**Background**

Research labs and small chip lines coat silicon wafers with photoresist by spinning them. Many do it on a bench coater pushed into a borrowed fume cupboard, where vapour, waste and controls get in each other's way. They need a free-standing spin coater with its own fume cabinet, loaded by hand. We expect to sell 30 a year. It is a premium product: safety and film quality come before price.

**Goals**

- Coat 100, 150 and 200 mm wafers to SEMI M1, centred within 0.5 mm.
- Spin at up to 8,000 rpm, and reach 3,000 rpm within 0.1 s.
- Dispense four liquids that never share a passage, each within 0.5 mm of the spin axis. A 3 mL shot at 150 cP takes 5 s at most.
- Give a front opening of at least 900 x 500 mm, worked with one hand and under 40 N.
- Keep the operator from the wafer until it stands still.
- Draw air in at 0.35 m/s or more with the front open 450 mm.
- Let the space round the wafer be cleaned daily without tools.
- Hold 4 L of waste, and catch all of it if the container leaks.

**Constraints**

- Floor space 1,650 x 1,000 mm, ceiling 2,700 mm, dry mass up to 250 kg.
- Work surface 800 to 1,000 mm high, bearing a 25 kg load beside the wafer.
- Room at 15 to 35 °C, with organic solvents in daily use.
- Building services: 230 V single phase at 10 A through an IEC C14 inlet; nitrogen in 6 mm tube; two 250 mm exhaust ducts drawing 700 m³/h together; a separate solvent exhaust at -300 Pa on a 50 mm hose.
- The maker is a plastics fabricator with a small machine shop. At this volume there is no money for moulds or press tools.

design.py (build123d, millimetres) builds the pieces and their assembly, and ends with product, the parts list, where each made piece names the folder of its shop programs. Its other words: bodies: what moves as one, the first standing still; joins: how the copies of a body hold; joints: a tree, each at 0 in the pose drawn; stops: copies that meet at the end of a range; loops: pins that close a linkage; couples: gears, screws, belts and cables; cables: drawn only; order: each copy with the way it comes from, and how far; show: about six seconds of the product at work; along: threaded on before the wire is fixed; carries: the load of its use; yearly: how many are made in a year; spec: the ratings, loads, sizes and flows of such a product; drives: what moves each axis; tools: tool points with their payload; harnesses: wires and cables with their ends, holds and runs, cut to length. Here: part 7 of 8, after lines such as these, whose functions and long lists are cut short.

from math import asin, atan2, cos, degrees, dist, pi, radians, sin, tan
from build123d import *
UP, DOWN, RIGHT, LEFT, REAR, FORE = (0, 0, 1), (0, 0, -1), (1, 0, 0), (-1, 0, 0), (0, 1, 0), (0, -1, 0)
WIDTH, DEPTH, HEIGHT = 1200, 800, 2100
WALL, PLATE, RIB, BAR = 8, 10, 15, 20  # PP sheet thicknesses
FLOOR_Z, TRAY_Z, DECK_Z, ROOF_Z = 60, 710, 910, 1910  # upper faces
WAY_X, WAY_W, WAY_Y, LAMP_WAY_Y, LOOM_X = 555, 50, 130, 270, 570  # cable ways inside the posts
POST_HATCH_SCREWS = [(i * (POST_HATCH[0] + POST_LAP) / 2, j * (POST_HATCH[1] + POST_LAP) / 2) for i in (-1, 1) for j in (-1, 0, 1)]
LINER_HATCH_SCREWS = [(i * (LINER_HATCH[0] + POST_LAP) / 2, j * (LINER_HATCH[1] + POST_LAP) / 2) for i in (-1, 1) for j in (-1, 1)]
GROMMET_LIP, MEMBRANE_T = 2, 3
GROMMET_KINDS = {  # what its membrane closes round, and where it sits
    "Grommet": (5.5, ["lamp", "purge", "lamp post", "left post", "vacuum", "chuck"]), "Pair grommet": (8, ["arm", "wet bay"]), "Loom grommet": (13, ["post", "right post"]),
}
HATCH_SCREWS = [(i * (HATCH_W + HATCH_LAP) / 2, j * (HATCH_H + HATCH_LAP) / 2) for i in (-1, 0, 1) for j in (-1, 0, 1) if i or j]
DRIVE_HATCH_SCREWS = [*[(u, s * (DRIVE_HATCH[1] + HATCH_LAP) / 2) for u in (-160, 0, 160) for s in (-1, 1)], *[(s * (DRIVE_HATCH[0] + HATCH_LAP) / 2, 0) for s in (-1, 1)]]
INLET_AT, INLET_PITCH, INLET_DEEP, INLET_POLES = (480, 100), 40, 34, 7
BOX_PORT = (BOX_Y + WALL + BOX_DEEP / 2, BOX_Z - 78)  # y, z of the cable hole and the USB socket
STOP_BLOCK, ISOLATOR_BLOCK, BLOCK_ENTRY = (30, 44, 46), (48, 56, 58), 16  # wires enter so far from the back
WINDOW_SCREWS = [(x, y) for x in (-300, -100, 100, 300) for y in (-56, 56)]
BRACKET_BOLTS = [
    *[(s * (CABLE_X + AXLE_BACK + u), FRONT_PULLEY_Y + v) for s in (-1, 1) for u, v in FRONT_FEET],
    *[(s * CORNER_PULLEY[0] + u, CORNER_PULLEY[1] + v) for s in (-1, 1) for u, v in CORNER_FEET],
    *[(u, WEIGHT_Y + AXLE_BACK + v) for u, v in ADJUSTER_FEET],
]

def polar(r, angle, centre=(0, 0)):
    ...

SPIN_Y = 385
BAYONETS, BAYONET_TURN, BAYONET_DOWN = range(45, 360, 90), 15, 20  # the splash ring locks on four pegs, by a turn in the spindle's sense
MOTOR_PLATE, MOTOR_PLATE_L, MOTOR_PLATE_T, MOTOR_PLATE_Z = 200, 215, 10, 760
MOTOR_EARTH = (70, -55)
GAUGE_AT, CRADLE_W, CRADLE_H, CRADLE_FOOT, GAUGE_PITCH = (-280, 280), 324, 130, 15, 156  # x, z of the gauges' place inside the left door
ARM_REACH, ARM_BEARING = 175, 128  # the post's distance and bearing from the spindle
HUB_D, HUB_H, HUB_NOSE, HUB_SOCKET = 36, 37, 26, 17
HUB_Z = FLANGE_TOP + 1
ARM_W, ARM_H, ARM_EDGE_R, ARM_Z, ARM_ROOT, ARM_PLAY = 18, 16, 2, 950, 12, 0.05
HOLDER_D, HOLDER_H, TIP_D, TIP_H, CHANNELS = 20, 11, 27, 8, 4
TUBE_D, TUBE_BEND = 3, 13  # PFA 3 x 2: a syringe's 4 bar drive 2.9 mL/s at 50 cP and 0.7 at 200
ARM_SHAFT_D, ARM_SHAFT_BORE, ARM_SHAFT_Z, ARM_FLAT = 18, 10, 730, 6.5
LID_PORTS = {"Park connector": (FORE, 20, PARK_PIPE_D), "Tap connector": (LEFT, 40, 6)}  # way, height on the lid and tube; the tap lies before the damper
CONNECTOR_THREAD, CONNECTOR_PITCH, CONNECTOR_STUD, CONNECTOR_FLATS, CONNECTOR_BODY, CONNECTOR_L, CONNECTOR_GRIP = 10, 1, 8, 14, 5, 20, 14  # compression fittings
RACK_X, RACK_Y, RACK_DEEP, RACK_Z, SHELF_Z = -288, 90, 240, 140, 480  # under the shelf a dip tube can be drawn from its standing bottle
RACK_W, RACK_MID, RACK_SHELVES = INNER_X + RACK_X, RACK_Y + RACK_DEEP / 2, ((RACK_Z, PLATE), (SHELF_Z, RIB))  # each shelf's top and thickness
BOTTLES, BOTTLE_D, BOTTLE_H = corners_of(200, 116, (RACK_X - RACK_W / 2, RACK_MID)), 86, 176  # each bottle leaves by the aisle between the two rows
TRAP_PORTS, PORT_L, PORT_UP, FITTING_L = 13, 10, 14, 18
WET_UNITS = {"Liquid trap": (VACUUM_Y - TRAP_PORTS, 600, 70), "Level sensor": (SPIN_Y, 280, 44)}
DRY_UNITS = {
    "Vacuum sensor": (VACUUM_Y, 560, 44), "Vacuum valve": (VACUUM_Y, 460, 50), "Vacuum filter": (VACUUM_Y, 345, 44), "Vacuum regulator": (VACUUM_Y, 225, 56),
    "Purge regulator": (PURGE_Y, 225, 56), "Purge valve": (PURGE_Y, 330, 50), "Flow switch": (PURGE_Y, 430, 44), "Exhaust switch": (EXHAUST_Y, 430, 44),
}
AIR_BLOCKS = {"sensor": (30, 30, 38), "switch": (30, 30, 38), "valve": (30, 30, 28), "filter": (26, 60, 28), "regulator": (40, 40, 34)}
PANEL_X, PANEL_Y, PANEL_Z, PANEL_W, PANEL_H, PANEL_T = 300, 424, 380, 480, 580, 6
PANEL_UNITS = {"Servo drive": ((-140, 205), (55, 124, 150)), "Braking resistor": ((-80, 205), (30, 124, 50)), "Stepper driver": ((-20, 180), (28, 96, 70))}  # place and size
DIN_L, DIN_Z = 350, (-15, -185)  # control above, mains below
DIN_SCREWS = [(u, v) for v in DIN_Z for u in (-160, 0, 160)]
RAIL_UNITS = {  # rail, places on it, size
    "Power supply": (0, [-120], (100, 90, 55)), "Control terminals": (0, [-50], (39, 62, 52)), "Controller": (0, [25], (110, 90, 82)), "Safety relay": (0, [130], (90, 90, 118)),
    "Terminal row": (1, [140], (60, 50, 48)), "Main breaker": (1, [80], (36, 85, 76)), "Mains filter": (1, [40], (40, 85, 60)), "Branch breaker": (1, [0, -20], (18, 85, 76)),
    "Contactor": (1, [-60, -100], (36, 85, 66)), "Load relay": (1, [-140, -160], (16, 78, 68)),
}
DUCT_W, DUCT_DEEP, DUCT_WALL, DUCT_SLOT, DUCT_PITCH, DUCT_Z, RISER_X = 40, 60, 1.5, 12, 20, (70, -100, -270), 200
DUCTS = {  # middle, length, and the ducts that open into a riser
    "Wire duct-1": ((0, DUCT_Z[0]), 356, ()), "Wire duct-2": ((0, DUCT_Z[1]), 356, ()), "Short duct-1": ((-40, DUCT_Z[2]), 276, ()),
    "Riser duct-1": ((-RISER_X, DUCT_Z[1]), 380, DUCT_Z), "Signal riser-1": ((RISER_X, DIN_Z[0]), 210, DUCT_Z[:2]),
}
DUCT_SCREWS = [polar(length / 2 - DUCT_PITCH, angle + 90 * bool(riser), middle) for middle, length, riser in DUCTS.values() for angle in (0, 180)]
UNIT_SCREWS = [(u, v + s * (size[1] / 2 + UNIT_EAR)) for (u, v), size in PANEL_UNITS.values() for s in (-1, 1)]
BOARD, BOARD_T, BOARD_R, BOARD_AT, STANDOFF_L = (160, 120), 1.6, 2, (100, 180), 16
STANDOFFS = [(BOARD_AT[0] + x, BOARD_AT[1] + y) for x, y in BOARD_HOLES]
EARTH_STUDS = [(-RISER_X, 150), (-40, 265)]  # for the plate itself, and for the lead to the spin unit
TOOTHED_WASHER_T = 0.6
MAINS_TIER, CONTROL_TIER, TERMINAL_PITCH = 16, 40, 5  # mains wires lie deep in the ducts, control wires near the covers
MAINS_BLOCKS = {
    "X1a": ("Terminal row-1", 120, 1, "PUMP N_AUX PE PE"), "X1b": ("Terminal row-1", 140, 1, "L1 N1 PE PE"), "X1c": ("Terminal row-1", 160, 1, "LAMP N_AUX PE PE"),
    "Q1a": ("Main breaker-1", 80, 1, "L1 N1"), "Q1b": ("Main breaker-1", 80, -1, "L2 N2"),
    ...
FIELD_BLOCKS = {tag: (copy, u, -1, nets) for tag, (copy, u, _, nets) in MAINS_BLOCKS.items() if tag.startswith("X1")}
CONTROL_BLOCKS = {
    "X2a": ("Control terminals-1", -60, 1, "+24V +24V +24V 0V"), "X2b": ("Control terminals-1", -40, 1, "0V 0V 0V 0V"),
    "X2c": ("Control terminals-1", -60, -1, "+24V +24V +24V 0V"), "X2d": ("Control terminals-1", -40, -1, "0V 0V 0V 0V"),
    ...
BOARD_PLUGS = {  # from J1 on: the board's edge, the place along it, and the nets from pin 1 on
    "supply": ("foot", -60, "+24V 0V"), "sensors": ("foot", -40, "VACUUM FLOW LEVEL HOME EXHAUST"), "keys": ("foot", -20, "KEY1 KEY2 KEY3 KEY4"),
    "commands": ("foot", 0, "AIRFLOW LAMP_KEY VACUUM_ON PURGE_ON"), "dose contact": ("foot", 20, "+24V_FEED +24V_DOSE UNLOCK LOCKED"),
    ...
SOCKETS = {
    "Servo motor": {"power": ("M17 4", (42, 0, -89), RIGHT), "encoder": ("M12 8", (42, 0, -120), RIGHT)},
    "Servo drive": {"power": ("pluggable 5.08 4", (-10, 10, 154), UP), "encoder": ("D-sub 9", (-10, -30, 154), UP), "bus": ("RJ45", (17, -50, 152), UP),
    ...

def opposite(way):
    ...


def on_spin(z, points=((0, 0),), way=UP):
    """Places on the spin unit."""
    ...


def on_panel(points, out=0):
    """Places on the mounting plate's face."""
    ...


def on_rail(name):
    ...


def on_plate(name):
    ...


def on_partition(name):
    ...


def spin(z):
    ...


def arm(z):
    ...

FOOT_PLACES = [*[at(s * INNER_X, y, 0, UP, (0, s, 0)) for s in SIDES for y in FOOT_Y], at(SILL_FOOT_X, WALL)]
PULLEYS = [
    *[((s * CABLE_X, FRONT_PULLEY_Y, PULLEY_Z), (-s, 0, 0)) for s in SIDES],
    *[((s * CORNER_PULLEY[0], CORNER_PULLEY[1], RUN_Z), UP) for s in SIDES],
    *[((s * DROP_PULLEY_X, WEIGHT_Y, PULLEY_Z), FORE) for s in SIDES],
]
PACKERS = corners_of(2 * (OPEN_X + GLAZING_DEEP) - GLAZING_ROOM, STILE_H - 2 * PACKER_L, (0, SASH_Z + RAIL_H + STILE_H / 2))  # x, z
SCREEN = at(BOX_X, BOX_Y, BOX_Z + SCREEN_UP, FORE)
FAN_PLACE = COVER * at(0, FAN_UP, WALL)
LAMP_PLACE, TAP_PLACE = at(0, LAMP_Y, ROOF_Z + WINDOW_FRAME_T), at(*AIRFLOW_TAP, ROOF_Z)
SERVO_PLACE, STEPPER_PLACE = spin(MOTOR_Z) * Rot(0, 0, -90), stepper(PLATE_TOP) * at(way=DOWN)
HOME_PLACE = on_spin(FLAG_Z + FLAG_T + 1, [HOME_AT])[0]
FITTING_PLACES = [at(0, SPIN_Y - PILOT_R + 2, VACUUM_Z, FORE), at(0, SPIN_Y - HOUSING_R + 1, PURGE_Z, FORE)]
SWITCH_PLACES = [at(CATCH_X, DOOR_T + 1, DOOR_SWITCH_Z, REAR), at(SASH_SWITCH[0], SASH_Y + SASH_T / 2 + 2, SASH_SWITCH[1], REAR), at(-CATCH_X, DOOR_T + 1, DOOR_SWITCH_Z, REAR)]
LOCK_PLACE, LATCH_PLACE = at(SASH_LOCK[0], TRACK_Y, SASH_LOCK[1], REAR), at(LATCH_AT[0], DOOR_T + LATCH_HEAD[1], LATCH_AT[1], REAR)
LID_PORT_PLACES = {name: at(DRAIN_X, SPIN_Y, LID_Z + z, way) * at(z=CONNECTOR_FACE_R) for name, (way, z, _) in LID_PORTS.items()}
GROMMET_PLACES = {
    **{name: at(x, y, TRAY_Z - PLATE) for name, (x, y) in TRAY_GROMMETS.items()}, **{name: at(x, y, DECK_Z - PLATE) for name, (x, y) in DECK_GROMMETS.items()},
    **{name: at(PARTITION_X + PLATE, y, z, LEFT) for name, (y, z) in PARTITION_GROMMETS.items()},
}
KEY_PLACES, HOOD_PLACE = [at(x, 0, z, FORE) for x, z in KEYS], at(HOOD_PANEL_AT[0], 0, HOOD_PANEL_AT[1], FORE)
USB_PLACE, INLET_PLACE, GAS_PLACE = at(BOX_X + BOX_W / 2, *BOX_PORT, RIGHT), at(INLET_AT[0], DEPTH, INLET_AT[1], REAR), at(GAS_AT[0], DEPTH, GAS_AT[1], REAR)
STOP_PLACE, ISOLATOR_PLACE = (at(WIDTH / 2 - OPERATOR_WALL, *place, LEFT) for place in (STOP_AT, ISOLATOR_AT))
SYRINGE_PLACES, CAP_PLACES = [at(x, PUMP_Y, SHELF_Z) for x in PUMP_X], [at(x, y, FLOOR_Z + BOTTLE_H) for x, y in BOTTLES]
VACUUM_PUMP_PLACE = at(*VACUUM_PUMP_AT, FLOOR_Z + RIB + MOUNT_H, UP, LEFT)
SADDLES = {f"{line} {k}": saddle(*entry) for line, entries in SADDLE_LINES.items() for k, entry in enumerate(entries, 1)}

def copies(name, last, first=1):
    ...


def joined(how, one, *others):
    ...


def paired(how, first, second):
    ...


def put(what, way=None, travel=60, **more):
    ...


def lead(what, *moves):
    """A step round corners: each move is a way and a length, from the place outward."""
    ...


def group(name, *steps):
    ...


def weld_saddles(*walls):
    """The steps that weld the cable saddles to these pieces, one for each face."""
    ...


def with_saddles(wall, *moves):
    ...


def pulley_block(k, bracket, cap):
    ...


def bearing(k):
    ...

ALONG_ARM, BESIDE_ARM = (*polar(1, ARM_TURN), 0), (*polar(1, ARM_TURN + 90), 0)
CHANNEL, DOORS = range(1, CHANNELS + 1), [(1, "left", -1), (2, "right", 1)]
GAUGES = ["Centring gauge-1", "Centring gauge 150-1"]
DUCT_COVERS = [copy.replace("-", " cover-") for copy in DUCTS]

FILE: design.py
BODIES = {
    "cabinet": ["Floor-1"],
    "sash": ["Sash rail-1", "Sash top rail-1", "Sash pane-1", *copies("Pane packer", len(PACKERS)), "Switch magnet-2", "Magnet plug-2",
             *[c for name in ("Sash stile", "Stile screw", "Sash buffer", "Cable stud", "Stud washer", "Stud nut") for c in copies(name, 2)]],
    "counterweight": ["Counterweight-1", "Eye bolt-1"],
    **{f"pulley {k}": [f"Pulley-{k}"] for k in range(1, len(PULLEYS) + 1)},
    "left door": ["Left door-1", "Door pull-1", "Catch magnet-3", "Catch screw-3", *copies("Hinge leaf", 2), *copies("Hinge pin", 2), *copies("Hinge screw", 4),
                  "Stay block-1", "Stay washer-1", "Stay screw-1", "Cradle foot-1", "Gauge cradle-1", *GAUGES, *copies("Gauge foot", 2), *copies("Gauge screw", 4), "Switch magnet-3", "Magnet plug-3"],
    "right door": ["Right door-1", "Door pull-2", "Catch magnet-4", "Catch screw-4", *copies("Hinge leaf", 4, 3), *copies("Hinge pin", 4, 3), *copies("Hinge screw", 8, 5),
                   "Switch magnet-1", "Magnet plug-1", "Stay block-2", "Stay washer-2", "Stay screw-2", "Latch keeper-1"],
    "door latch": ["Latch barrel-1", "Latch cam-1", "Latch screw-1"],
    "sash bolt": ["Sash bolt-1"],
    **{f"{side} stay": [f"Door stay-{k}"] for k, side, _ in DOORS},
    "spindle": ["Spindle-1", "Chuck 200-1", "Drive pin-1", "Chuck O-ring-1", *copies("Bearing inner ring", 2), "Bearing spacer-1", "Spindle nut-1", "Coupling-1", "Servo shaft-1"],
    "lift": ["Lift carriage-1", "Lift fork-1", *copies("Fork screw", 5), *copies("Lift pin", 3), *copies("Pin cap", 3)],
    "arm": ["Arm shaft-1", "Arm hub-1", "Hub set screw-1", "Arm-1", "Arm set screw-1", "Arm cover-1", "Nozzle holder-1", "Nozzle gland-1", "Nozzle tip-1", *copies("Tip screw", 2),
            *copies("Bearing inner ring", 4, 3), "Bearing spacer-2", "Arm spacer-1", "Home flag-1", "Arm pulley-1", "Arm pulley screw-1", "Lock nut-1", "Arm seal-1"],
    "stepper rotor": ["Stepper shaft-1", "Stepper pulley-1", "Stepper pulley screw-1"],
    **{f"plunger {k}": [f"Syringe plunger-{k}"] for k in CHANNEL},
    "damper ball": ["Damper ball-1"],
    "fan rotor": ["Fan rotor-1"],
    "stop button": ["Stop button-1"],
    "isolator knob": ["Isolator knob-1"],
}

JOINS = [
    # ---- hot-gas welds with PP rod
    *joined("weld", "Floor-1", *copies("Plinth rib", 3), "Back-1", "Left side-1", "Right side-1", "Front-1", "Partition-1", "Mullion-1", "Sump dam-1", "Rack side-1",
            "Pump pad-1", *copies("Panel upright", 2)),
    *joined("weld", "Left side-1", "Back-1", "Front-1", "Deck-1", "Roof-1", "Bottle rack-1", "Pump shelf-1", *copies("Deck rib", 2)),
    *joined("weld", "Right side-1", "Back-1", "Front-1", "Deck-1", "Roof-1", "Drip tray-1", "Box end-1", *copies("Box wall", 2), *copies("Deck rib", 2)),
    *joined("weld", "Back-1", "Partition-1", "Drip tray-1", "Deck-1", "Roof-1", "Left liner-1", "Right liner-1", *copies("Weight guide", 2)),
    *joined("weld", "Front-1", "Deck-1", "Drip tray-1", "Roof-1", "Sump dam-1", "Left track-1", "Right track-1", *copies("Hinge seat", 4)),
    *joined("weld", "Floor-1", *copies("Foot block", len(FOOT_PLACES)), *copies("Jamb", 2)),
    *paired("weld", copies("Foot block", len(FOOT_PLACES)), [*["Left side-1"] * 2, *["Right side-1"] * 2, "Front-1"]),
    *joined("weld", "Front-1", *copies("Jamb", 2), "Lintel-1"),
    *joined("weld", "Jamb-1", "Left side-1", "Lintel-1"),
    *joined("weld", "Jamb-2", "Right side-1", "Drip tray-1"),
    *joined("weld", "Lintel-1", "Left side-1", "Drip tray-1"),
    *paired("weld", copies("Hinge seat", 4), ["Floor-1", "Lintel-1", "Floor-1", "Drip tray-1"]),
    *paired("weld", copies("Stay block", 4), ["Left door-1", "Right door-1", "Lintel-1", "Drip tray-1"]),
    *paired("weld", copies("Door pull", 2), ["Left door-1", "Right door-1"]),
    *paired("weld", copies("Magnet plug", 3), ["Right door-1", "Sash rail-1", "Left door-1"]),
    *joined("weld", "Right door-1", "Latch keeper-1"),
    *joined("weld", "Waste nest-1", "Floor-1", "Partition-1"),
    *joined("weld", "Cradle foot-1", "Left door-1", "Gauge cradle-1"),
    *joined("weld", "Weight guard-1", *copies("Weight guide", 2)),
    *joined("weld", "Partition-1", "Mullion-1", "Drip tray-1", "Separator shelf-1"),
    *joined("weld", "Drip tray-1", "Upstand-1", "Mullion-1", *copies("Panel upright", 2)),
    *joined("weld", "Rack side-1", "Bottle rack-1", "Pump shelf-1"),
    *joined("weld", "Deck-1", *copies("Deck rib", 2), *copies("Cross rib", 2), "Left liner-1", "Right liner-1"),
    *joined("weld", "Left liner-1", "Left track-1", "Upper baffle-1", "Roof-1", *copies("Baffle peg", 2)),
    *joined("weld", "Right liner-1", "Right track-1", "Upper baffle-1", "Roof-1", *copies("Baffle peg", 4, 3)),
    *joined("weld", "Roof-1", *copies("Exhaust collar", 2)),
    *joined("weld", "Lower baffle-1", *copies("Baffle hook", 4)),
    *joined("weld", "Box front-1", *copies("Box wall", 2), *copies("Box end", 2)),
    *joined("weld", "Sash rail-1", *copies("Sash stile", 2)),
    *joined("weld", "Separator lid-1", "Damper valve-1"),  # the union's spigot only
    *joined("weld", "Exhaust riser-1", "Deck-1", "Roof-1"),
    *joined("weld", "Exhaust tee-1", "Exhaust riser-1", "Exhaust run-1", "Exhaust drop-1"),
    *joined("weld", "Exhaust drop-1", "Bay intake-1"),
    *joined("weld", "Bowl-1", "Drain pipe-1", *copies("Bayonet peg", len(BAYONETS))),
    *joined("weld", "Spin flange-1", "Park drain-1"),
    *joined("weld", "Drain baffle-1", "Drain peg-1"),
    *paired("weld", [wall for wall, *_ in SADDLES.values()], copies("Cable saddle", len(SADDLES))),
    # ---- knurled inserts are melted in, studs and standoffs clinched
    *joined("press", "Back-1", *copies("Cover insert", 2 * len(HATCH_SCREWS))),
    *joined("press", "Right side-1", *copies("Post cover insert", len(POST_HATCH_SCREWS)), *copies("Drive cover insert", len(DRIVE_HATCH_SCREWS))),
    *joined("press", "Left liner-1", *copies("Liner cover insert", len(LINER_HATCH_SCREWS))),
    *joined("press", "Spin flange-1", *copies("Flange insert", 4), *copies("Bowl insert", 6)),
    *joined("press", "Bay intake-1", "Intake insert-1"),
    *joined("press", "Bowl-1", *copies("Post insert", 4)),
    *joined("press", "Mounting plate-1", *copies("Board standoff", len(STANDOFFS)), *copies("Earth stud", 2)),
    # ---- press fits
    *joined("press", "Arm shaft-1", "Arm seal-1"),  # stretched on; the hub backs it
    *joined("press", "Bowl-1", *copies("Pin guide", 3)),
    *paired("press", copies("Pin cap", 3), copies("Lift pin", 3)),
    *paired("press", copies("Hinge pin", 4), copies("Hinge leaf", 4)),
    *joined("press", "Spindle-1", "Drive pin-1", *copies("Bearing inner ring", 2)),
    *joined("press", "Arm shaft-1", *copies("Bearing inner ring", 4, 3)),
    *joined("press", "Seal housing-1", *copies("Vacuum seal", 2)),  # the vacuum draws both onto their shoulders
    *joined("press", "Motor plate-1", *copies("Arm dowel", 2), "Arm stop pin-1"),
    *joined("press", "Waste hose-1", "Waste spout-1", "Separator-1"),  # its cuffs are pushed on by hand, and the clips hold them
    *joined("press", "Exhaust hose-1", "Damper valve-1", "Exhaust run-1"),
    # ---- clamps and snaps
    *joined("clamp", "Coupling-1", "Spindle-1", "Servo shaft-1"),
    *joined("clamp", "Waste hose-1", *copies("Hose clip", 2)),
    *joined("clamp", "Exhaust hose-1", *copies("Exhaust clip", 2)),
    *joined("glue", "Motor plate-1", "Well gasket-1"),
    *joined("glue", "Sash pane-1", *copies("Pane packer", len(PACKERS))),
    *joined("snap", "Front-1", *copies("Touch key", 4), "Hood controller-1"),
    *[join for name, (rail, places, _) in RAIL_UNITS.items() for join in joined("snap", f"DIN rail-{rail + 1}", *copies(name, len(places)))],
    *paired("snap", DUCT_COVERS, DUCTS),
    # ---- what lifts out without a tool
    *paired("rests", copies("Baffle hook", 4), copies("Baffle peg", 4)),
    *paired("rests", copies("Setting block", 2), ["Left track-1", "Right track-1"]),
    *paired("rests", ["Header pane-1"] * 2, copies("Setting block", 2)),
    *joined("rests", "Bowl-1", "Splash ring-1", "Air ring-1", "Drain baffle-1"),  # the pegs keep the splash ring down
    *joined("rests", "Spindle-1", "Chuck 200-1"),  # O-ring and vacuum hold it down, and the pin drives it
    *joined("rests", "Pump shelf-1", "Chuck 150-1", "Chuck 100-1"),
    *joined("rests", "Cradle foot-1", *GAUGES),
    *joined("rests", "Deck-1", "Centring gauge 100-1"),
    *joined("rests", "Floor-1", "Waste bottle-1", *copies("Resist bottle", CHANNELS)),
]

WELD_SHELL = [
    put("Floor-1"), *weld_saddles("Floor-1"), put(copies("Plinth rib", 3), DOWN), put(copies("Foot block", 2), LEFT), put(copies("Foot block", 4, 3), RIGHT), put("Foot block-5", FORE),
    *with_saddles("Partition-1", UP, 60), *with_saddles("Back-1", REAR, 60), put("Mullion-1", UP), put("Sump dam-1", FORE),
    put(["Pump pad-1", "Rack side-1", *copies("Panel upright", 2), *copies("Jamb", 2)], UP), put(["Bottle rack-1", "Pump shelf-1"], LEFT), put("Waste nest-1", UP),
    *with_saddles("Separator shelf-1", LEFT, 60),
    *with_saddles("Drip tray-1", FORE, 5, UP, 1500), put("Upstand-1", UP), put("Lintel-1", FORE, 80), put(copies("Stay block", 4, 3), FORE, 80),
    group("deck", put("Deck-1"), put(copies("Deck rib", 2), DOWN), put(copies("Cross rib", 2), DOWN, 80), *weld_saddles("Deck rib-1", "Deck rib-2", "Cross rib-2"),
          put("Exhaust riser-1", UP, 300), put("Exhaust tee-1", DOWN), put("Exhaust run-1", RIGHT), put("Exhaust drop-1", DOWN), put("Bay intake-1", DOWN), put("Intake insert-1", RIGHT)),
    lead("@deck", FORE, 5, UP, 1800), put("Left side-1", LEFT), lead("Left liner-1", FORE, 5, UP, 1200), put(copies("Baffle peg", 2), RIGHT),
    *with_saddles("Right liner-1", FORE, 5, UP, 1200), put(copies("Baffle peg", 4, 3), LEFT), *with_saddles("Right side-1", RIGHT, 60),
    put("Upper baffle-1", UP, 720), put(["Left track-1", "Right track-1"], FORE),
    group("front", put("Front-1"), put(copies("Hinge seat", 4), REAR)), put("@front", FORE),
    *with_saddles("Roof-1", UP, 220), put(copies("Exhaust collar", 2), UP, 220), put(copies("Weight guide", 2), REAR, 100), put("Weight guard-1", REAR),
    group("screen box", put("Box front-1"), put(copies("Box wall", 2), REAR), put(copies("Box end", 2), REAR)), put("@screen box", RIGHT),
    put(copies("Levelling foot", len(FOOT_PLACES)), DOWN, 70), put(copies("Cover insert", 2 * len(HATCH_SCREWS)), REAR), put(copies("Post cover insert", len(POST_HATCH_SCREWS)), RIGHT),
    put(copies("Drive cover insert", len(DRIVE_HATCH_SCREWS)), RIGHT), put(copies("Grommet", 6, 5), LEFT, 30),
    put([*copies("Grommet", 4), "Pair grommet-1", *copies("Loom grommet", 2)], DOWN, 30), put("Pair grommet-2", LEFT, 30),
    group("lower baffle", put("Lower baffle-1"), put(copies("Baffle hook", 4), REAR)), lead("@lower baffle", UP, 6, FORE, 820),
]

HANG_SASH = [
    group("sash lock", put(["Sash lock-1", "Sash bolt-1"]), put("Sash lock nut-1", FORE)),
    *[lead(copy, REAR, 50, RIGHT, 40, REAR, 100, RIGHT, 100) for copy in ("Interlock switch-2", "Switch nut-2", "@sash lock")],
    put(copies("Setting block", 2), UP, 520), put("Header pane-1", UP, 520),
    group("pane", put("Sash pane-1"), put(copies("Pane packer", 2), LEFT), put(copies("Pane packer", 4, 3), RIGHT)),
    group("sash", put("Sash rail-1"), put(copies("Sash stile", 2), UP), put("Switch magnet-2", REAR), put("Magnet plug-2", REAR),
          put(copies("Cable stud", 2), UP, 700), put(copies("Stud washer", 2), DOWN), put(copies("Stud nut", 2), DOWN),
          put(copies("Sash buffer", 2), DOWN), put("@pane", UP, 650), put("Sash top rail-1", UP), put(copies("Stile screw", 2), UP)),
    put("@sash", UP, 720), lead("Sash stop screw-1", REAR, 100, RIGHT, 100, DOWN, 400, FORE, 220), lead("Sash stop screw-2", REAR, 150, RIGHT, 140),
    group("weight", put("Counterweight-1"), put("Eye bolt-1", UP)), lead("@weight", DOWN, 640, REAR, 100),
    put("Catch bar-1", DOWN), put(copies("Catch bar screw", 2), DOWN),
    *[step for k in (1, 2) for step in (*pulley_block(k, f"Front bracket-{k}", f"Axle washer-{k}"), *pulley_block(k + 2, f"Corner bracket-{k}", f"Cable keeper-{k}"))],
    group("adjuster", put("Adjuster bracket-1"), put(copies("Pulley axle", 6, 5), FORE), put(copies("Pulley", 6, 5), FORE), put("Adjuster slider-1", FORE),
          put("Clamp plate-1", REAR), put(copies("Adjuster screw", 2), FORE)),
    put("@adjuster", UP, 220), put(copies("Bracket screw", len(BRACKET_BOLTS)), UP),
    *[lead(copies(name, 4), DOWN, 30, REAR, 120, UP, 260) for name in ("Bracket washer", "Bracket nut")],
    *[lead(copies(name, len(BRACKET_BOLTS), 5), DOWN, 30, REAR, 120) for name in ("Bracket washer", "Bracket nut")],
    *[lead(what, RIGHT, 60, DOWN, 560, FORE, 300) for what in (copies("Liner cover insert", len(LINER_HATCH_SCREWS)), "Liner cover-1", copies("Liner cover screw", len(LINER_HATCH_SCREWS)))],
    put("Lamp gasket-1", UP), put("Lamp window-1", UP), put("Window frame-1", UP), put(copies("Window screw", len(WINDOW_SCREWS)), UP), put("Lamp-1", UP), put(copies("Lamp screw", 2), UP),
    put("Gas bulkhead-2", UP, 220), lead("Bulkhead nut-2", DOWN, 20, LEFT, 170, UP, 300),
]

FIT_PANEL = [
    group("panel", put("Mounting plate-1"), put([*copies("Board standoff", len(STANDOFFS)), *copies("Earth stud", 2)], REAR),
          put([*copies("DIN rail", 2), *DUCTS, "Interface board-1", *[f"{name}-1" for name in PANEL_UNITS]], FORE),
          put([*copies("Rail screw", len(DIN_SCREWS)), *copies("Duct screw", len(DUCT_SCREWS)), *copies("Unit screw", len(UNIT_SCREWS)), *copies("Board screw", len(STANDOFFS))], FORE),
          put([copy for name, (_, places, _) in RAIL_UNITS.items() for copy in copies(name, len(places))], FORE),
          put(copies("Earth stud washer", 2), FORE), put(copies("Earth nut", 2), FORE), put(DUCT_COVERS, FORE)),
    put("@panel", FORE, 460), put(copies("Panel screw", 4), FORE),
]

FIT_SPIN_UNIT = [
    group("seals", put("Seal housing-1"), put("Vacuum seal-1", UP), put("Vacuum seal-2", DOWN)),
    group("spindle", put("Spindle-1"), put(bearing(1), DOWN, 160)), group("arm shaft", put("Arm shaft-1"), put(bearing(3), DOWN, 140)),
    group("cartridge", put("Spindle housing-1"), put("Circlip-1", UP), put("Circlip-2", DOWN), put("@spindle", UP, 160), put("Bearing cap-1", UP), put(copies("Cap screw", 3), UP),
          put("Bearing spacer-1", DOWN, 140), put("Preload spring-1", DOWN, 90), put(bearing(2), DOWN, 90), put("Spindle nut-1", DOWN, 80), put("@seals", DOWN, 80),
          put(copies("Seal housing screw", 3), DOWN), put("Coupling-1", DOWN), put("Drive pin-1", RIGHT), put("Chuck O-ring-1", UP), put("Housing O-ring-1", UP, 80)),
    group("arm pivot", put("Arm housing-1"), put("Circlip-3", DOWN), put("@arm shaft", UP, 140), put("Bearing spacer-2", DOWN, 120), put(bearing(4), DOWN)),
    group("lift", put(["Lift slide-1", "Lift carriage-1"]), put("Lift fork-1", UP, 90), put(copies("Fork screw", 2), UP, 90)),
    *[group(f"lift pin {k}", put(f"Lift pin-{k}"), put(f"Pin cap-{k}", UP)) for k in (1, 2, 3)],
    group("flange", put("Spin flange-1"), put("Park drain-1", DOWN), put(copies("Flange insert", 4) + copies("Bowl insert", 6), DOWN), put("Flange gasket-1", DOWN)),
    group("bowl", put("Bowl-1"), put("Drain pipe-1", DOWN), *[put(f"Bayonet peg-{k}", (*polar(1, angle), 0)) for k, angle in enumerate(BAYONETS, 1)],
          put(copies("Pin guide", 3), UP, 100), put(copies("Post insert", 4), DOWN), put(copies("Plate post", 4), DOWN), put("Bowl O-ring-1", UP),
          put("@flange", UP), put(copies("Bowl washer", 6), DOWN), put(copies("Bowl screw", 6), DOWN), put("Park connector-2", DOWN, 80)),
    group("spin unit", put("Motor plate-1"), put(copies("Arm dowel", 2), UP), put("Arm stop pin-1", DOWN), put(copies("Pin wiper", 3), UP), put("Well gasket-1", DOWN),
          put("@cartridge", UP, 120), put("Lantern-1", DOWN, 100), put(copies("Lantern screw", 4), UP),
          put(["Servo motor-1", "Servo shaft-1"], DOWN), put(copies("Motor screw", 4), DOWN, 140), put(["Push fitting-1", "Purge orifice-1"], FORE),
          put("@lift", DOWN, 240), put(copies("Slide screw", 2), UP),
          put("@arm pivot", UP), put(copies("Arm housing screw", 3), DOWN), put("Home sensor-1", UP), put("Sensor nut-1", UP), put("Arm spacer-1", DOWN), put("Home flag-1", DOWN),
          put("Arm pulley-1", DOWN), put("Lock nut-1", DOWN), put("Arm pulley screw-1", BESIDE_ARM, 20),
          put(["Stepper motor-1", "Stepper shaft-1"], UP), put(copies("Stepper washer", 4), DOWN), put(copies("Stepper screw", 4), DOWN),
          put("Stepper pulley-1", DOWN), put("Stepper pulley screw-1", REAR, 20), put("Arm belt-1", in_place="wound"),  # the belt is endless, and goes on with this pulley
          put("Earth screw washer-1", DOWN), put("Earth screw-1", DOWN), put("@bowl", UP, 380), put(copies("Post screw", 4), DOWN),
          *[put(f"@lift pin {k}", UP, 260) for k in (1, 2, 3)], put(copies("Fork screw", 5, 3), DOWN, 180)),
    lead("@spin unit", UP, 390, FORE, 620),
    lead(copies("Flange screw", 2), DOWN, 110, LEFT, 80, DOWN, 220, FORE, 600), lead(copies("Flange screw", 4, 3), DOWN, 110, RIGHT, 500),  # by the left door, and by the side hatch
    group("drain baffle", put("Drain baffle-1"), put("Drain peg-1", UP)), lead("@drain baffle", UP, 30, RIGHT, 8, UP, 90),
    put("Air ring-1", UP, 100), put("Chuck 200-1", UP, 100), put("Splash ring-1", UP, 100, turn={"at": [0, SPIN_Y, DECK_Z], "axis": UP, "angle": -BAYONET_TURN}), put("Arm seal-1", UP),
    group("arm", put("Arm-1"), *[put(f"Nozzle {name}-1", DOWN) for name in ("holder", "gland", "tip")], put(copies("Tip screw", 2), DOWN),
          put("Arm cover-1", opposite(ALONG_ARM), ARM_REACH), put("Arm hub-1", opposite(ALONG_ARM)), put("Arm set screw-1", BESIDE_ARM)),
    put("@arm", UP), put("Hub set screw-1", BESIDE_ARM),
]

FIT_FLUIDS = [
    lead([f"{name}-1" for name in WET_UNITS], LEFT, 30, FORE, 460), lead(copies("Wet side screw", 2 * len(WET_UNITS)), LEFT, 90, FORE, 460),
    lead([f"{name}-1" for name in DRY_UNITS], RIGHT, 120, FORE, 360), lead(copies("Dry side screw", 2 * len(DRY_UNITS)), RIGHT, 130, FORE, 360),
    put("Gas bulkhead-1", REAR), lead("Bulkhead nut-1", FORE, 40, UP, 60, RIGHT, 240, REAR, 200),
    lead("Gas bulkhead-3", RIGHT, 300, REAR, 150), lead("Bulkhead nut-3", LEFT, 200, REAR, 150), lead("Gas bulkhead-4", RIGHT, 140, FORE, 360), lead("Bulkhead nut-4", LEFT, 100, FORE, 360),
    lead(copies("Pump mount", 4), UP, 120, REAR, 340), lead("Vacuum pump-1", UP, 90, REAR, 340), lead(copies("Pump nut", 4), UP, 160, REAR, 340),
    *[lead([f"Syringe pump-{k}", f"Syringe plunger-{k}"], UP, 20, FORE, 360) for k in CHANNEL], lead(copies("Syringe pump screw", 2 * CHANNELS), DOWN, 50, FORE, 360),
    *[lead(f"Resist {name}-{k}", UP, lift, RIGHT, RACK_X - RACK_W / 2 - x, FORE, 360) for k, (x, _) in zip(CHANNEL, BOTTLES) for name, lift in (("bottle", 100), ("cap", BOTTLE_H + 10))],
    lead(["Chuck 150-1", "Chuck 100-1"], UP, 30, FORE, 220),
    group("separator lid", put("Separator lid-1"), put(["Damper valve-1", "Damper ball-1"], REAR), put("Drain O-ring-1", UP, 30), put("Pot O-ring-1", DOWN, 30),
          *[put(f"{name}-1", way) for name, (way, _, _) in LID_PORTS.items()]),
    lead("@separator lid", DOWN, 120, LEFT, 70, FORE, 620), *[lead(copies(name, 2), UP, 45, LEFT, 110, DOWN, 150, FORE, 500) for name in ("Lid washer", "Lid screw")],
    lead("Separator-1", DOWN, 50, LEFT, 70, FORE, 500), lead("Push fitting-2", RIGHT, 100, UP, 60, REAR, 200),
    lead("Exhaust clip-1", REAR, 40, DOWN, 150, LEFT, 200, REAR, 300), lead("Exhaust clip-2", RIGHT, 40, DOWN, 150, LEFT, 100, REAR, 200),
    put("Exhaust hose-1", in_place="threaded"),  # it is bent onto its two spigots
    group("waste", put("Waste bottle-1"), put(["Waste spout-1", "Waste cap-1"], UP), put("Hose clip-1", UP)), lead("@waste", UP, 30, FORE, 500),
    lead("Hose clip-2", DOWN, 70, FORE, 460), put("Waste hose-1", in_place="threaded"),  # it is bent onto its two tails
]

FIT_ELECTRICS = [
    *[lead([f"{name}-1", f"{name}-3"], REAR, 45, RIGHT, 110, FORE, 130) for name in ("Interlock switch", "Switch nut")],
    put(["Latch housing-1", "Latch barrel-1"], FORE), *[lead(f"Latch {name}-1", REAR, 30, RIGHT, 110, FORE, 130) for name in ("nut", "cam", "screw")],
    put("Mains inlet-1", REAR), put(copies("Inlet screw", 2), REAR), lead(copies("Inlet nut", 2), FORE, 40, UP, 100, REAR, 150),
    put("USB socket-1", RIGHT), put("USB nut-1", LEFT, 24), put(["Touch screen-1", "Display glass-1"], FORE), put(copies("Screen clamp", 2), REAR), put(copies("Screen screw", 4), REAR),
    put(["Isolator plate-1", "Isolator knob-1"], RIGHT), lead("Isolator contacts-1", LEFT, 80, REAR, 260),
    put(["Stop button collar-1", "Stop button-1"], RIGHT), lead("Stop contacts-1", LEFT, 14, REAR, 130, RIGHT, 120),
    put([*copies("Touch key", 4), "Hood controller-1"], FORE), put("Box back-1", REAR), put(copies("Box screw", 4), REAR),
    put("Post cover-1", RIGHT), put(copies("Post cover screw", len(POST_HATCH_SCREWS)), RIGHT),
    group("drive cover", put("Drive cover-1"), put("Drive gasket-1", LEFT)), put("@drive cover", RIGHT), put(copies("Drive cover screw", len(DRIVE_HATCH_SCREWS)), RIGHT),
]

PAST_PANEL = (RIGHT, 254, REAR, 430, LEFT, 70, REAR, 420)  # to the dry bay's hatch
HANG_DOORS = [
    put(copies("Catch magnet", 2), FORE), put(copies("Catch screw", 2), FORE),
    *[group(f"gauge {k}", put(gauge), put(f"Gauge foot-{k}", REAR), put(copies("Gauge screw", 2 * k, 2 * k - 1), FORE)) for k, gauge in enumerate(GAUGES, 1)],
    group("left door", put("Left door-1"), put(["Stay block-1", "Cradle foot-1"], REAR), put("Gauge cradle-1", REAR), put(["Door pull-1", "Switch magnet-3"], REAR), put("Magnet plug-3", REAR),
          put(["Catch magnet-3", *copies("Hinge leaf", 2)], REAR), put(["Catch screw-3", *copies("Hinge screw", 4)], REAR), *[lead(f"@gauge {k}", UP, CRADLE_H, REAR, 60) for k in (1, 2)],
          *[put(f"{name}-1", UP) for name in ("Stay washer", "Door stay", "Stay screw")]),
    group("right door", put("Right door-1"), put(["Stay block-2", "Door pull-2", "Switch magnet-1"], REAR), put("Magnet plug-1", REAR),
          put(["Catch magnet-4", *copies("Hinge leaf", 4, 3)], REAR), put(["Catch screw-4", *copies("Hinge screw", 8, 5)], REAR),
          *[put(f"{name}-2", UP) for name in ("Stay washer", "Door stay", "Stay screw")]),
    put(copies("Hinge washer", 2), FORE), put("@left door", FORE, 80), put("@right door", FORE, 80),
    lead("Hinge pin-1", UP, 490, RIGHT, 5, REAR, 900), lead("Hinge pin-2", DOWN, 95, RIGHT, 5, REAR, 900),
    *[lead(f"Hinge pin-{k}", way, 200, REAR, 50, RIGHT, 62, REAR, 430, LEFT, 70, REAR, 420) for k, way in ((3, UP), (4, DOWN))],
    lead("Stay washer-3", REAR, 40, DOWN, 90, RIGHT, 20, REAR, 840), lead("Stay screw-3", DOWN, 90, RIGHT, 20, REAR, 880),
    lead("Stay washer-4", REAR, 40, DOWN, 200, *PAST_PANEL), lead("Stay screw-4", DOWN, 200, REAR, 40, *PAST_PANEL),
    lead("Latch keeper-1", RIGHT, 253, REAR, 50, *PAST_PANEL),
    group("cover", put("Service cover-1"), put("Hatch gasket-2", FORE), put(["Fan frame-1", "Fan rotor-1"], FORE), put("Fan guard-1", FORE), put(copies("Fan screw", 4), FORE),
          put("Filter mat-1", REAR), put("Filter grille-1", REAR), put(copies("Fan nut", 4), REAR)),
    group("wet bay cover", put("Wet bay cover-1"), put("Hatch gasket-1", FORE)),
    group("small gauge", put("Centring gauge 100-1"), put("Gauge handle-1", UP), put(copies("Gauge screw", 6, 5), DOWN)), lead("@small gauge", UP, 60, FORE, 500),
    put("@cover", REAR, 120), put("@wet bay cover", REAR, 120), put(copies("Cover screw", 2 * len(HATCH_SCREWS)), REAR),
]


# ================================================================ wiring and hoses
def xyz(vector):
    return [round(v, 2) + 0 for v in vector]


def end(copy, kind, place, mouth, way, row=RIGHT, **more):
    """Where a wire, cable or hose ends; mouth, way and row are in the frame of that place."""
    here = (place * Pos(mouth)).position
    out, along = ((place * Pos(v)).position - place.position for v in (way, row))
    return {"on": copy, "by": kind, "at": xyz(here), "out": xyz(out), "row": xyz(along), **more}


def socket(copy, place, name, like=None, **more):
    kind, mouth, way = SOCKETS[like or copy[:-2]][name]
    return end(copy, kind, place, mouth, way, RIGHT if way[2] else (-way[1], way[0], 0), **more)


def plug(name):
    return {"board": "Interface board-1", "ref": f"J{list(BOARD_PLUGS).index(name) + 1}", "keyed": "coding profiles", "fitted_in_place": True}


def ferrules(terminals, tier):
    copy, u, edge, _ = terminals
    if copy[:-2] in RAIL_UNITS:
        rail, _, size = RAIL_UNITS[copy[:-2]]
        v = DIN_Z[rail]
    else:
        (_, v), size = PANEL_UNITS[copy[:-2]]
    return end(copy, "ferrule", PANEL_FACE, (u, v + edge * size[1] / 2, tier), (0, edge, 0), pitch=TERMINAL_PITCH)


def contacts(copy, place, size, edge):
    return end(copy, "ferrule", place, (0, edge * size[1] / 2, size[2] - BLOCK_ENTRY), (0, edge, 0), pitch=TERMINAL_PITCH)


def air_port(name, edge):
    return end(f"{name}-1", "fitting", on_partition(name), (0, edge * (AIR_BLOCKS[name.split()[1]][1] / 2 + PORT_L), PORT_UP), (0, edge, 0))


def trap_port(side):
    return end("Liquid trap-1", "fitting", on_partition("Liquid trap"), (side * TRAP_PORTS, 15 + PORT_L, 30), REAR)


def lid_port(name):
    return end(f"{name}-1", "fitting", LID_PORT_PLACES[name], (0, 0, CONNECTOR_L), UP)


def cable(kind, start, finish, nets, amps, pins=None, colours=("brown", "blue", "black", "white")):
    """Its cores end on pins 1, 2, 3 in turn; the first two carry the current. A screen ends on 0 V or earth at the panel."""
    nets = nets.split()
    return {"kind": kind, "from": start, "to": finish,
            "cores": [[nets[pin - 1], str(pin), str(k), colours[k - 1], amps if k <= 2 else 0.01] for k, pin in enumerate(pins or range(1, len(nets) + 1), 1)]}


def board_cable(kind, name, finish, amps, pins=None):
    return cable(kind, name, finish, BOARD_PLUGS[name][2], amps, pins)


def mains_cable(terminals, finish, amps):
    return cable("3x0.75 cable", terminals, finish, FIELD_BLOCKS[terminals][3], amps, (1, 2, 3), ("brown", "blue", "green-yellow"))


def harness(name, after, ends, runs, *cables, wires=(), holds=None):
    """The board's plugs, the saddles' ties and the grommets are taken from the names in its runs."""
    named = [item for run in runs for item in (run["via"] if isinstance(run, dict) else run) if isinstance(item, str)]
    ties = {item: {"tie": f"Cable saddle-{list(SADDLES).index(item) + 1}", "at": xyz(SADDLES[item][4]), "along": xyz(SADDLES[item][3])} for item in named if item in SADDLES}
    return {"name": name, "after": after, "ends": {item: plug(item) for item in named if item in BOARD_PLUGS} | ends,
            "holds": ties | {item: ENTRIES[item] for item in named if item in ENTRIES} | (holds or {}), "runs": runs, "wires": list(wires), "cables": list(cables)}


def tied(line, first, last):
    """Straight from saddle to saddle."""
    names = [f"{line} {k}" for k in range(first, last + 1)]
    return [item for a, b in zip(names, names[1:]) for item in (a, round((SADDLES[a][4] - SADDLES[b][4]).length + TIE_SLACK, 1))] + names[-1:]


def covered(cover, *via):
    return {"via": list(via), "cover": cover}


def hose(name, start, finish, *via, kind="PU hose 6x4", d=6):
    return harness(name, "Waste hose-1", {"in": start, "out": finish}, [["in", *via, "out"]], {"kind": kind, "d": d, "from": "in", "to": "out"})


def column_links(y, flow):
    """The short hoses from one air part to the next, up (1) or down its column."""
    names = [name for name, place in DRY_UNITS.items() if place[0] == y]
    links = [(f"{a} to {b.lower()}", air_port(a, flow), air_port(b, -flow)) for a, b in zip(names, names[1:])]
    return [hose(name, start, finish, round(dist(start["at"], finish["at"]))) for name, start, finish in links]


def panel_wires(nets_by_end, row, gauge):
    """A net that the terminal row shares out has a terminal for each wire; any other goes from one end to the next, in twin ferrules."""
    pins = {}
    for tag, nets in nets_by_end.items():
        for k, net in enumerate(nets.split(), 1):
            pins.setdefault(net, []).append(f"{tag}.{k}")
    wires = []
    for net, ends in pins.items():
        shared = [pin for pin in ends if pin.startswith(row)]
        wires += [[net, a, b, *gauge(net)] for a, b in (zip(shared, ends[len(shared):]) if len(shared) > 2 else zip(ends, ends[1:]))]
    return wires


def duct_tree(tips, riser):
    """Which places on the panel a harness links: from its riser along each duct, and through a slot to each tip."""
    feet = {tip: (tip[0], min(DUCT_Z, key=lambda v: abs(v - tip[1]))) for tip in tips}
    rows = sorted({v for _, v in feet.values()})
    trunks = [sorted({foot for foot in feet.values() if foot[1] == v} | {(riser, v)}) for v in rows]
    links = {}
    for line in [*trunks, [(riser, v) for v in rows], *feet.items()]:
        for a, b in zip(line, line[1:]):
            links.setdefault(a, []).append(b)
            links.setdefault(b, []).append(a)
    return links


def panel_harness(name, blocks, row, tier, riser, gauge, more_ends):
    """Dressed by hand in the ducts. more_ends: the end, its nets, and the place and height at which its wires come free."""
    ends = {tag: (what, terminals[3], (terminals[1], what["at"][2] - PANEL_Z + FERRULE_OUT * terminals[2]), tier)
            for tag, terminals in blocks.items() for what in [ferrules(terminals, tier)]} | more_ends
    heights = {tip: height for _, _, tip, height in ends.values()}
    links = duct_tree(heights, riser)
    forks = {place: f"fork {k}" for k, place in enumerate((place for place in links if len(links[place]) > 2), 1)}
    names, runs = forks | {tip: tag for tag, (_, _, tip, _) in ends.items()}, []
    for way in ([place, step] for place in names for step in links[place]):
        while way[-1] not in names:
            way += [place for place in links[way[-1]] if place != way[-2]]
        if way[0] < way[-1]:
            points = [xyz(on_panel([place], heights.get(place, tier))[0].position) for place in way]
            length = round(sum(map(dist, points, points[1:])) - CORNER_CUT * (len(way) - 2)) + 1
            ducts = [copy for copy, (middle, _, mouths) in DUCTS.items() if all(place in forks and place[not mouths] == middle[not mouths] for place in way)]
            runs.append({"via": [names[way[0]], length, *points[1:-1], names[way[-1]]], "dressed": True, **({"in": ducts[0]} if ducts else {})})
    return harness(name, "Terminal row-1", {tag: what for tag, (what, *_) in ends.items()}, runs, wires=panel_wires({tag: nets for tag, (_, nets, *_) in ends.items()}, row, gauge),
                   holds={fork: {"at": xyz(on_panel([place], tier)[0].position), "along": UP if place[0] == riser else RIGHT} for place, fork in forks.items()})


def mains_gauge(net):
    if net == "PE":
        return ("1.5 mm2 green-yellow 600 V",)
    colour = "blue" if net.startswith("N") else "brown"
    return (f"1.5 mm2 {colour} 600 V", 7.5) if net[1:].isdigit() else (f"0.75 mm2 {colour} 600 V", 1)


def control_gauge(net):
    """Insulated for the mains, whose ducts they share."""
    return ("0.75 mm2 red 600 V", 3) if net.startswith("+24V") else ("0.75 mm2 black 600 V", 3) if net == "0V" else ("0.34 mm2 violet 600 V", 0.1)


ENTRIES = {f"{name} entry": {"by": f"{kind}-{k}", "at": xyz((GROMMET_PLACES[name] * Pos(0, 0, PLATE + 1 + MEMBRANE_T / 2)).position), "along": xyz(GROMMET_PLACES[name].z_axis.direction)}
           for kind, (_, names) in GROMMET_KINDS.items() for k, name in enumerate(names, 1)}
PANEL_FACE, CORNER_CUT = on_panel([(0, 0)])[0], 4
FERRULE_OUT, PLUG_OUT, PLUG_UP, RING_OUT, TIE_SLACK = 5, 10, 5.5, 11, 0.2
WIRED = "Stop contacts-1"  # the cabinet's cables go in when panel, screen and switches are there
ON_THE_BENCH = "Earth screw-1"  # the spin unit gets its leads and hoses before it is lowered into the deck
EARTH_RINGS = [end(f"Earth stud-{k}", "ring M5", PANEL_FACE, (*place, TOOTHED_WASHER_T), way, UP) for k, (place, way) in enumerate(zip(EARTH_STUDS, (FORE, REAR)), 1)]
SENSOR_CABLE, GUARD_CABLE, PAIR_CABLE, CONTROL_CABLE, BUS_CABLE = "3x0.14 cable", "4x0.14 cable", "2x0.25 cable", "4x0.25 cable", "4x0.25 screened cable"

PANEL_WIRING = [
    panel_harness("Panel mains", MAINS_BLOCKS, "X1", MAINS_TIER, -RISER_X, mains_gauge, {"earth": (EARTH_RINGS[0], "PE", (-RISER_X, EARTH_STUDS[0][1] - RING_OUT), 2)}),
    panel_harness("Panel control", CONTROL_BLOCKS, "X2", CONTROL_TIER, RISER_X, control_gauge,
                  {name: (plug(name), nets, (BOARD_AT[0] + u, BOARD_AT[1] - BOARD[1] / 2 - PLUG_OUT), STANDOFF_L - PANEL_T + PLUG_UP) for name, (edge, u, nets) in BOARD_PLUGS.items() if edge == "foot"}),
    harness("Servo bus", "Terminal row-1", {"a": socket("Controller-1", on_rail("Controller")[0], "bus"), "b": socket("Servo drive-1", on_plate("Servo drive"), "bus")},
            [["a", 292, [242, 215, 420], "b"]], {"kind": "Cat6 patch cable", "d": 5.5, "from": "a", "to": "b"}),
    harness("Serial lines", "Terminal row-1", {"port": socket("Controller-1", on_rail("Controller")[0], "serial")},
            [["buses", 280, [412, 295, 470], "port"]], board_cable("4x0.25 screened twisted-pair cable", "buses", "port", 0.01)),
    harness("Brake lead", "Terminal row-1", {"a": socket("Servo drive-1", on_plate("Servo drive"), "brake"), "b": socket("Braking resistor-1", on_plate("Braking resistor"), "lead")},
            [covered("white sleeve", "a", 130, [195, 372, 686], "b")], wires=[[net, f"a.{k}", f"b.{k}", "1.5 mm2 white silicone 600 V", 1.4] for k, net in enumerate(("DC_BUS", "BRAKE"), 1)]),
]

MAINS_CABLES = [
    harness("Supply", WIRED,
            {"inlet": end("Mains inlet-1", "ferrule", INLET_PLACE, (0, 0, -INLET_DEEP), DOWN, pitch=INLET_POLES), "X1b": ferrules(FIELD_BLOCKS["X1b"], MAINS_TIER),
             "line": contacts("Isolator contacts-1", ISOLATOR_PLACE, ISOLATOR_BLOCK, 1), "load": contacts("Isolator contacts-1", ISOLATOR_PLACE, ISOLATOR_BLOCK, -1)},
            [covered("grey sleeve", "inlet", 130, "supply 3", 125, *tied("supply", 4, 6), 285, [560, 640, 665], "line"), covered("grey sleeve", "supply 6", 145, "load"),
             covered("grey sleeve", "X1b", 122, *tied("supply", 1, 2), 133, "supply 3")],
            wires=[[net, a, b, *mains_gauge(net)] for net, a, b in (
                ("L0", "inlet.1", "line.1"), ("PE", "inlet.2", "X1b.3"), ("N0", "inlet.3", "line.2"), ("L1", "load.1", "X1b.1"), ("N1", "load.2", "X1b.2"))]),
    harness("Pump cable", WIRED, {"X1a": ferrules(FIELD_BLOCKS["X1a"], MAINS_TIER), "motor": socket("Vacuum pump-1", VACUUM_PUMP_PLACE, "lead")},
            [["X1a", 124, "pump 1", 95, "pump 2", 185, "motor"]], mains_cable("X1a", "motor", 0.5)),
    harness("Lamp cable", WIRED, {"X1c": ferrules(FIELD_BLOCKS["X1c"], MAINS_TIER), "lamp": socket("Lamp-1", LAMP_PLACE, "lead")},
            [["X1c", 130, "lamp 1", 105, "lamp 2", 110, *tied("lamp", 3, 7), 66, "lamp entry", 202, "lamp post entry", 100, *tied("lamp post", 1, 7),
              245, [WAY_X, LAMP_WAY_Y, ROOF_Z], [510, 235, 1945], "lamp post 8", 145, "lamp"]], mains_cable("X1c", "lamp", 0.1)),
]

MOTOR_CABLES = [
    harness("Servo power", WIRED, {"drive": socket("Servo drive-1", on_plate("Servo drive"), "power"), "motor": socket("Servo motor-1", SERVO_PLACE, "power")},
            [["drive", 255, [75, 190, 588], "motor"]],
            {"kind": "4x0.75 screened cable", "from": "drive", "to": "motor",
             "cores": [["U", "1", "1", "brown", 4], ["V", "2", "2", "black", 4], ["W", "3", "3", "grey", 4], ["PE", "4", "4", "green-yellow"]]}),
    harness("Encoder cable", WIRED, {"drive": socket("Servo drive-1", on_plate("Servo drive"), "encoder"), "motor": socket("Servo motor-1", SERVO_PLACE, "encoder")},
            [["drive", 270, [75, 175, 550], "motor"]], cable("4x0.25 screened twisted-pair cable", "drive", "motor", "+5V ENCODER_0V DATA_A DATA_B", 0.15)),
    harness("Arm drive", WIRED,
            {"driver": socket("Stepper driver-1", on_plate("Stepper driver"), "motor"), "motor": socket("Stepper motor-1", STEPPER_PLACE, "motor", after=ON_THE_BENCH),
             "sensor": socket("Home sensor-1", HOME_PLACE, "plug")},
            [["driver", 160, "arm entry", 220, "arm 1", 285, [120, 515, 805], "motor"],
             ["home sensor", 185, [310, 340, 660], "arm entry"], ["arm 1", 285, [165, 520, 825], "arm 2", 130.2, "home 1", 145, [-150, 535, 868], "sensor"]],
            {"kind": "4x0.34 screened cable", "from": "driver", "to": "motor",
             "cores": [[net, str(k), str(k), colour, 1.5] for k, (net, colour) in enumerate((("A+", "black"), ("A-", "green"), ("B+", "red"), ("B-", "blue")), 1)]},
            board_cable(SENSOR_CABLE, "home sensor", "sensor", 0.01)),
    harness("Spin unit earth", WIRED, {"stud": EARTH_RINGS[1], "plate": end("Earth screw-1", "ring M4", on_spin(MOTOR_PLATE_Z, [MOTOR_EARTH])[0], (0, 0, -TOOTHED_WASHER_T), LEFT, DOWN, after=ON_THE_BENCH)},
            [["stud", 200, [250, 350, 685], "earth 1", 215, [60, 305, 680], [35, 320, 715], "plate"]], wires=[["PE", "stud.1", "plate.1", "2.5 mm2 green-yellow"]]),
]

SIGNAL_CABLES = [
    harness("Valves and sensors", WIRED,
            {"vacuum": socket("Vacuum sensor-1", on_partition("Vacuum sensor"), "lead", "Air switch"), "flow": socket("Flow switch-1", on_partition("Flow switch"), "lead", "Air switch"),
             "exhaust": socket("Exhaust switch-1", on_partition("Exhaust switch"), "lead", "Air switch"), "vacuum coil": socket("Vacuum valve-1", on_partition("Vacuum valve"), "lead", "Solenoid valve"),
             "purge coil": socket("Purge valve-1", on_partition("Purge valve"), "lead", "Solenoid valve"), "slide": socket("Lift slide-1", spin(MOTOR_PLATE_Z), "plug"),
             "right switch": socket("Interlock switch-1", SWITCH_PLACES[0], "lead"), "left switch": socket("Interlock switch-3", SWITCH_PLACES[2], "lead")},
            [*[[name, length, "valves 1"] for name, length in (("vacuum sensor", 120), ("flow switch", 115), ("vacuum valve", 113), ("purge valve", 115), ("right door", 119))],
             ["lift", 195, "valves 2"], ["left door", 200, "valves 2"], ["exhaust switch", 225, "valves 2"],
             covered("ties", *tied("valves", 1, 2), 110, *tied("valves", 3, 5), 145, *tied("valves", 6, 7)), [*tied("valves", 7, 8), 110, "purge coil"],
             ["valves 4", 235, [100, 235, 645], "slide"], ["valves 5", 170, "right switch"], ["valves 5", 190, "left switch"],
             ["valves 6", 100, "vacuum"], ["valves 7", 110, "vacuum coil"], ["valves 7", 130, "flow"], ["valves 7", 195, [-25, 250, 505], "exhaust"]],
            board_cable(SENSOR_CABLE, "vacuum sensor", "vacuum", 0.03), board_cable(SENSOR_CABLE, "flow switch", "flow", 0.04), board_cable(PAIR_CABLE, "vacuum valve", "vacuum coil", 0.17),
            board_cable(PAIR_CABLE, "purge valve", "purge coil", 0.17), board_cable(BUS_CABLE, "lift", "slide", 0.3), board_cable(SENSOR_CABLE, "exhaust switch", "exhaust", 0.02),
            *[board_cable(GUARD_CABLE, f"{side} door", f"{side} switch", 0.01) for _, side, _ in DOORS]),
    harness("Wet bay and fan", WIRED,
            {"pumps": socket(f"Syringe pump-{CHANNELS}", SYRINGE_PLACES[-1], "in"), "level": socket("Level sensor-1", on_partition("Level sensor"), "lead"),
             "fan motor": socket("Fan frame-1", FAN_PLACE, "plug")},
            [["syringes", 115, [425, 415, 680], "rear 1"], ["level sensor", 112, [438, 415, 680], "rear 1"], ["fan", 115, [448, 415, 680], "rear 1", 113, *tied("fan", 1, 2), 220, "fan motor"],
             ["rear 1", 135, *tied("rear", 2, 5), 145, "rear 6", 120, [-25, 495, 535], "wet bay entry", 372, [-290, 470, 550], "pumps"],
             ["wet bay entry", 135, [-98, 478, 475], "level 1", 132, "level"]],
            board_cable(BUS_CABLE, "syringes", "pumps", 1.2), board_cable(SENSOR_CABLE, "level sensor", "level", 0.01), board_cable(PAIR_CABLE, "fan", "fan motor", 0.13)),
    *[harness(f"Syringe link {k}", WIRED, {"a": socket(f"Syringe pump-{k + 1}", SYRINGE_PLACES[k], "out", keyed="male"), "b": socket(f"Syringe pump-{k}", SYRINGE_PLACES[k - 1], "in", keyed="female")},
              [["a", 150, "b"]], cable(BUS_CABLE, "a", "b", BOARD_PLUGS["syringes"][2], 1.2)) for k in range(1, CHANNELS)],
    harness("Posts", WIRED,
            {**{f"key {k}": socket(f"Touch key-{k}", place, "plug", keyed="length of its lead") for k, place in enumerate(KEY_PLACES, 1)},
             "sash": socket("Interlock switch-2", SWITCH_PLACES[1], "lead"), "bolt": socket("Sash lock-1", LOCK_PLACE, "lead"), "stop": contacts("Stop contacts-1", STOP_PLACE, STOP_BLOCK, -1),
             "hood panel": socket("Hood controller-1", HOOD_PLACE, "plug"), "display": socket("Touch screen-1", SCREEN, "plug")},
            [*[[name, length, "post 1"] for name, length in (("screen", 140), ("hood", 134), ("stop button", 132), ("right keys", 135), ("left keys", 141),
                                                            ("sash switch", 185), ("sash lock", 165))],
             covered("ties", "post 1", 116, [566, LAMP_WAY_Y, 580], "post 2", 170, "post entry", 81, "post 3", 130, "right post entry", 165, *tied("post", 4, 7)),
             ["post 7", 315, [WIDTH / 2, *BOX_PORT], [675, 38, 1467], "display"], ["post 7", 240, "hood panel"], ["post 5", 123, "stop"],
             *[["right post entry", length, name] for name, length in (("sash", 100), ("bolt", 110), ("key 3", 215), ("key 4", 180))],
             ["post 3", 130, *tied("keys", 1, 8), 115, "left post entry", 215, "key 1"], ["left post entry", 180, "key 2"]],
            board_cable(BUS_CABLE, "screen", "display", 0.35), board_cable(CONTROL_CABLE, "hood", "hood panel", 0.1), board_cable(CONTROL_CABLE, "stop button", "stop", 0.01),
            board_cable(GUARD_CABLE, "sash switch", "sash", 0.01), board_cable(GUARD_CABLE, "sash lock", "bolt", 0.17),
            *[board_cable(SENSOR_CABLE, name, f"key {2 * side + k}", 0.02, (1, 2, 2 + k)) for side, name in enumerate(("left keys", "right keys")) for k in (1, 2)]),
    harness("USB lead", WIRED, {"a": socket("USB socket-1", USB_PLACE, "lead"), "b": socket("Touch screen-1", SCREEN, "usb", exit=REAR)},
            [["a", 100, "b"]], {"kind": "USB cable", "d": 4, "from": "a", "to": "b", "amps": 0.5}),
]

PUSH_FITTINGS = [end(copy, "fitting", place, (0, 0, FITTING_L), UP, after=ON_THE_BENCH) for copy, place in zip(("Push fitting-1", "Purge orifice-1"), FITTING_PLACES)]
RESIST_TUBE, TUBE_Z, ROW_Z, ROW_X = "white PFA hose 3x2", ARM_Z + 10.5, ARM_Z + 12.5, 100  # the bundle's height in the arm, and the row's, into which it spreads from there on
ARM_WAY = [xyz((arm(z) * Pos(x, 0, 0)).position) for x, z in (
    *[(0, z) for z in range(ARM_SHAFT_Z - 8, HUB_Z + HUB_SOCKET - 5, 15)], *[polar(TUBE_BEND, angle, (TUBE_BEND, TUBE_Z - TUBE_BEND)) for angle in (180, 150, 120)],
    *[(x, TUBE_Z) for x in range(TUBE_BEND, ROW_X - TUBE_BEND, 12)])]
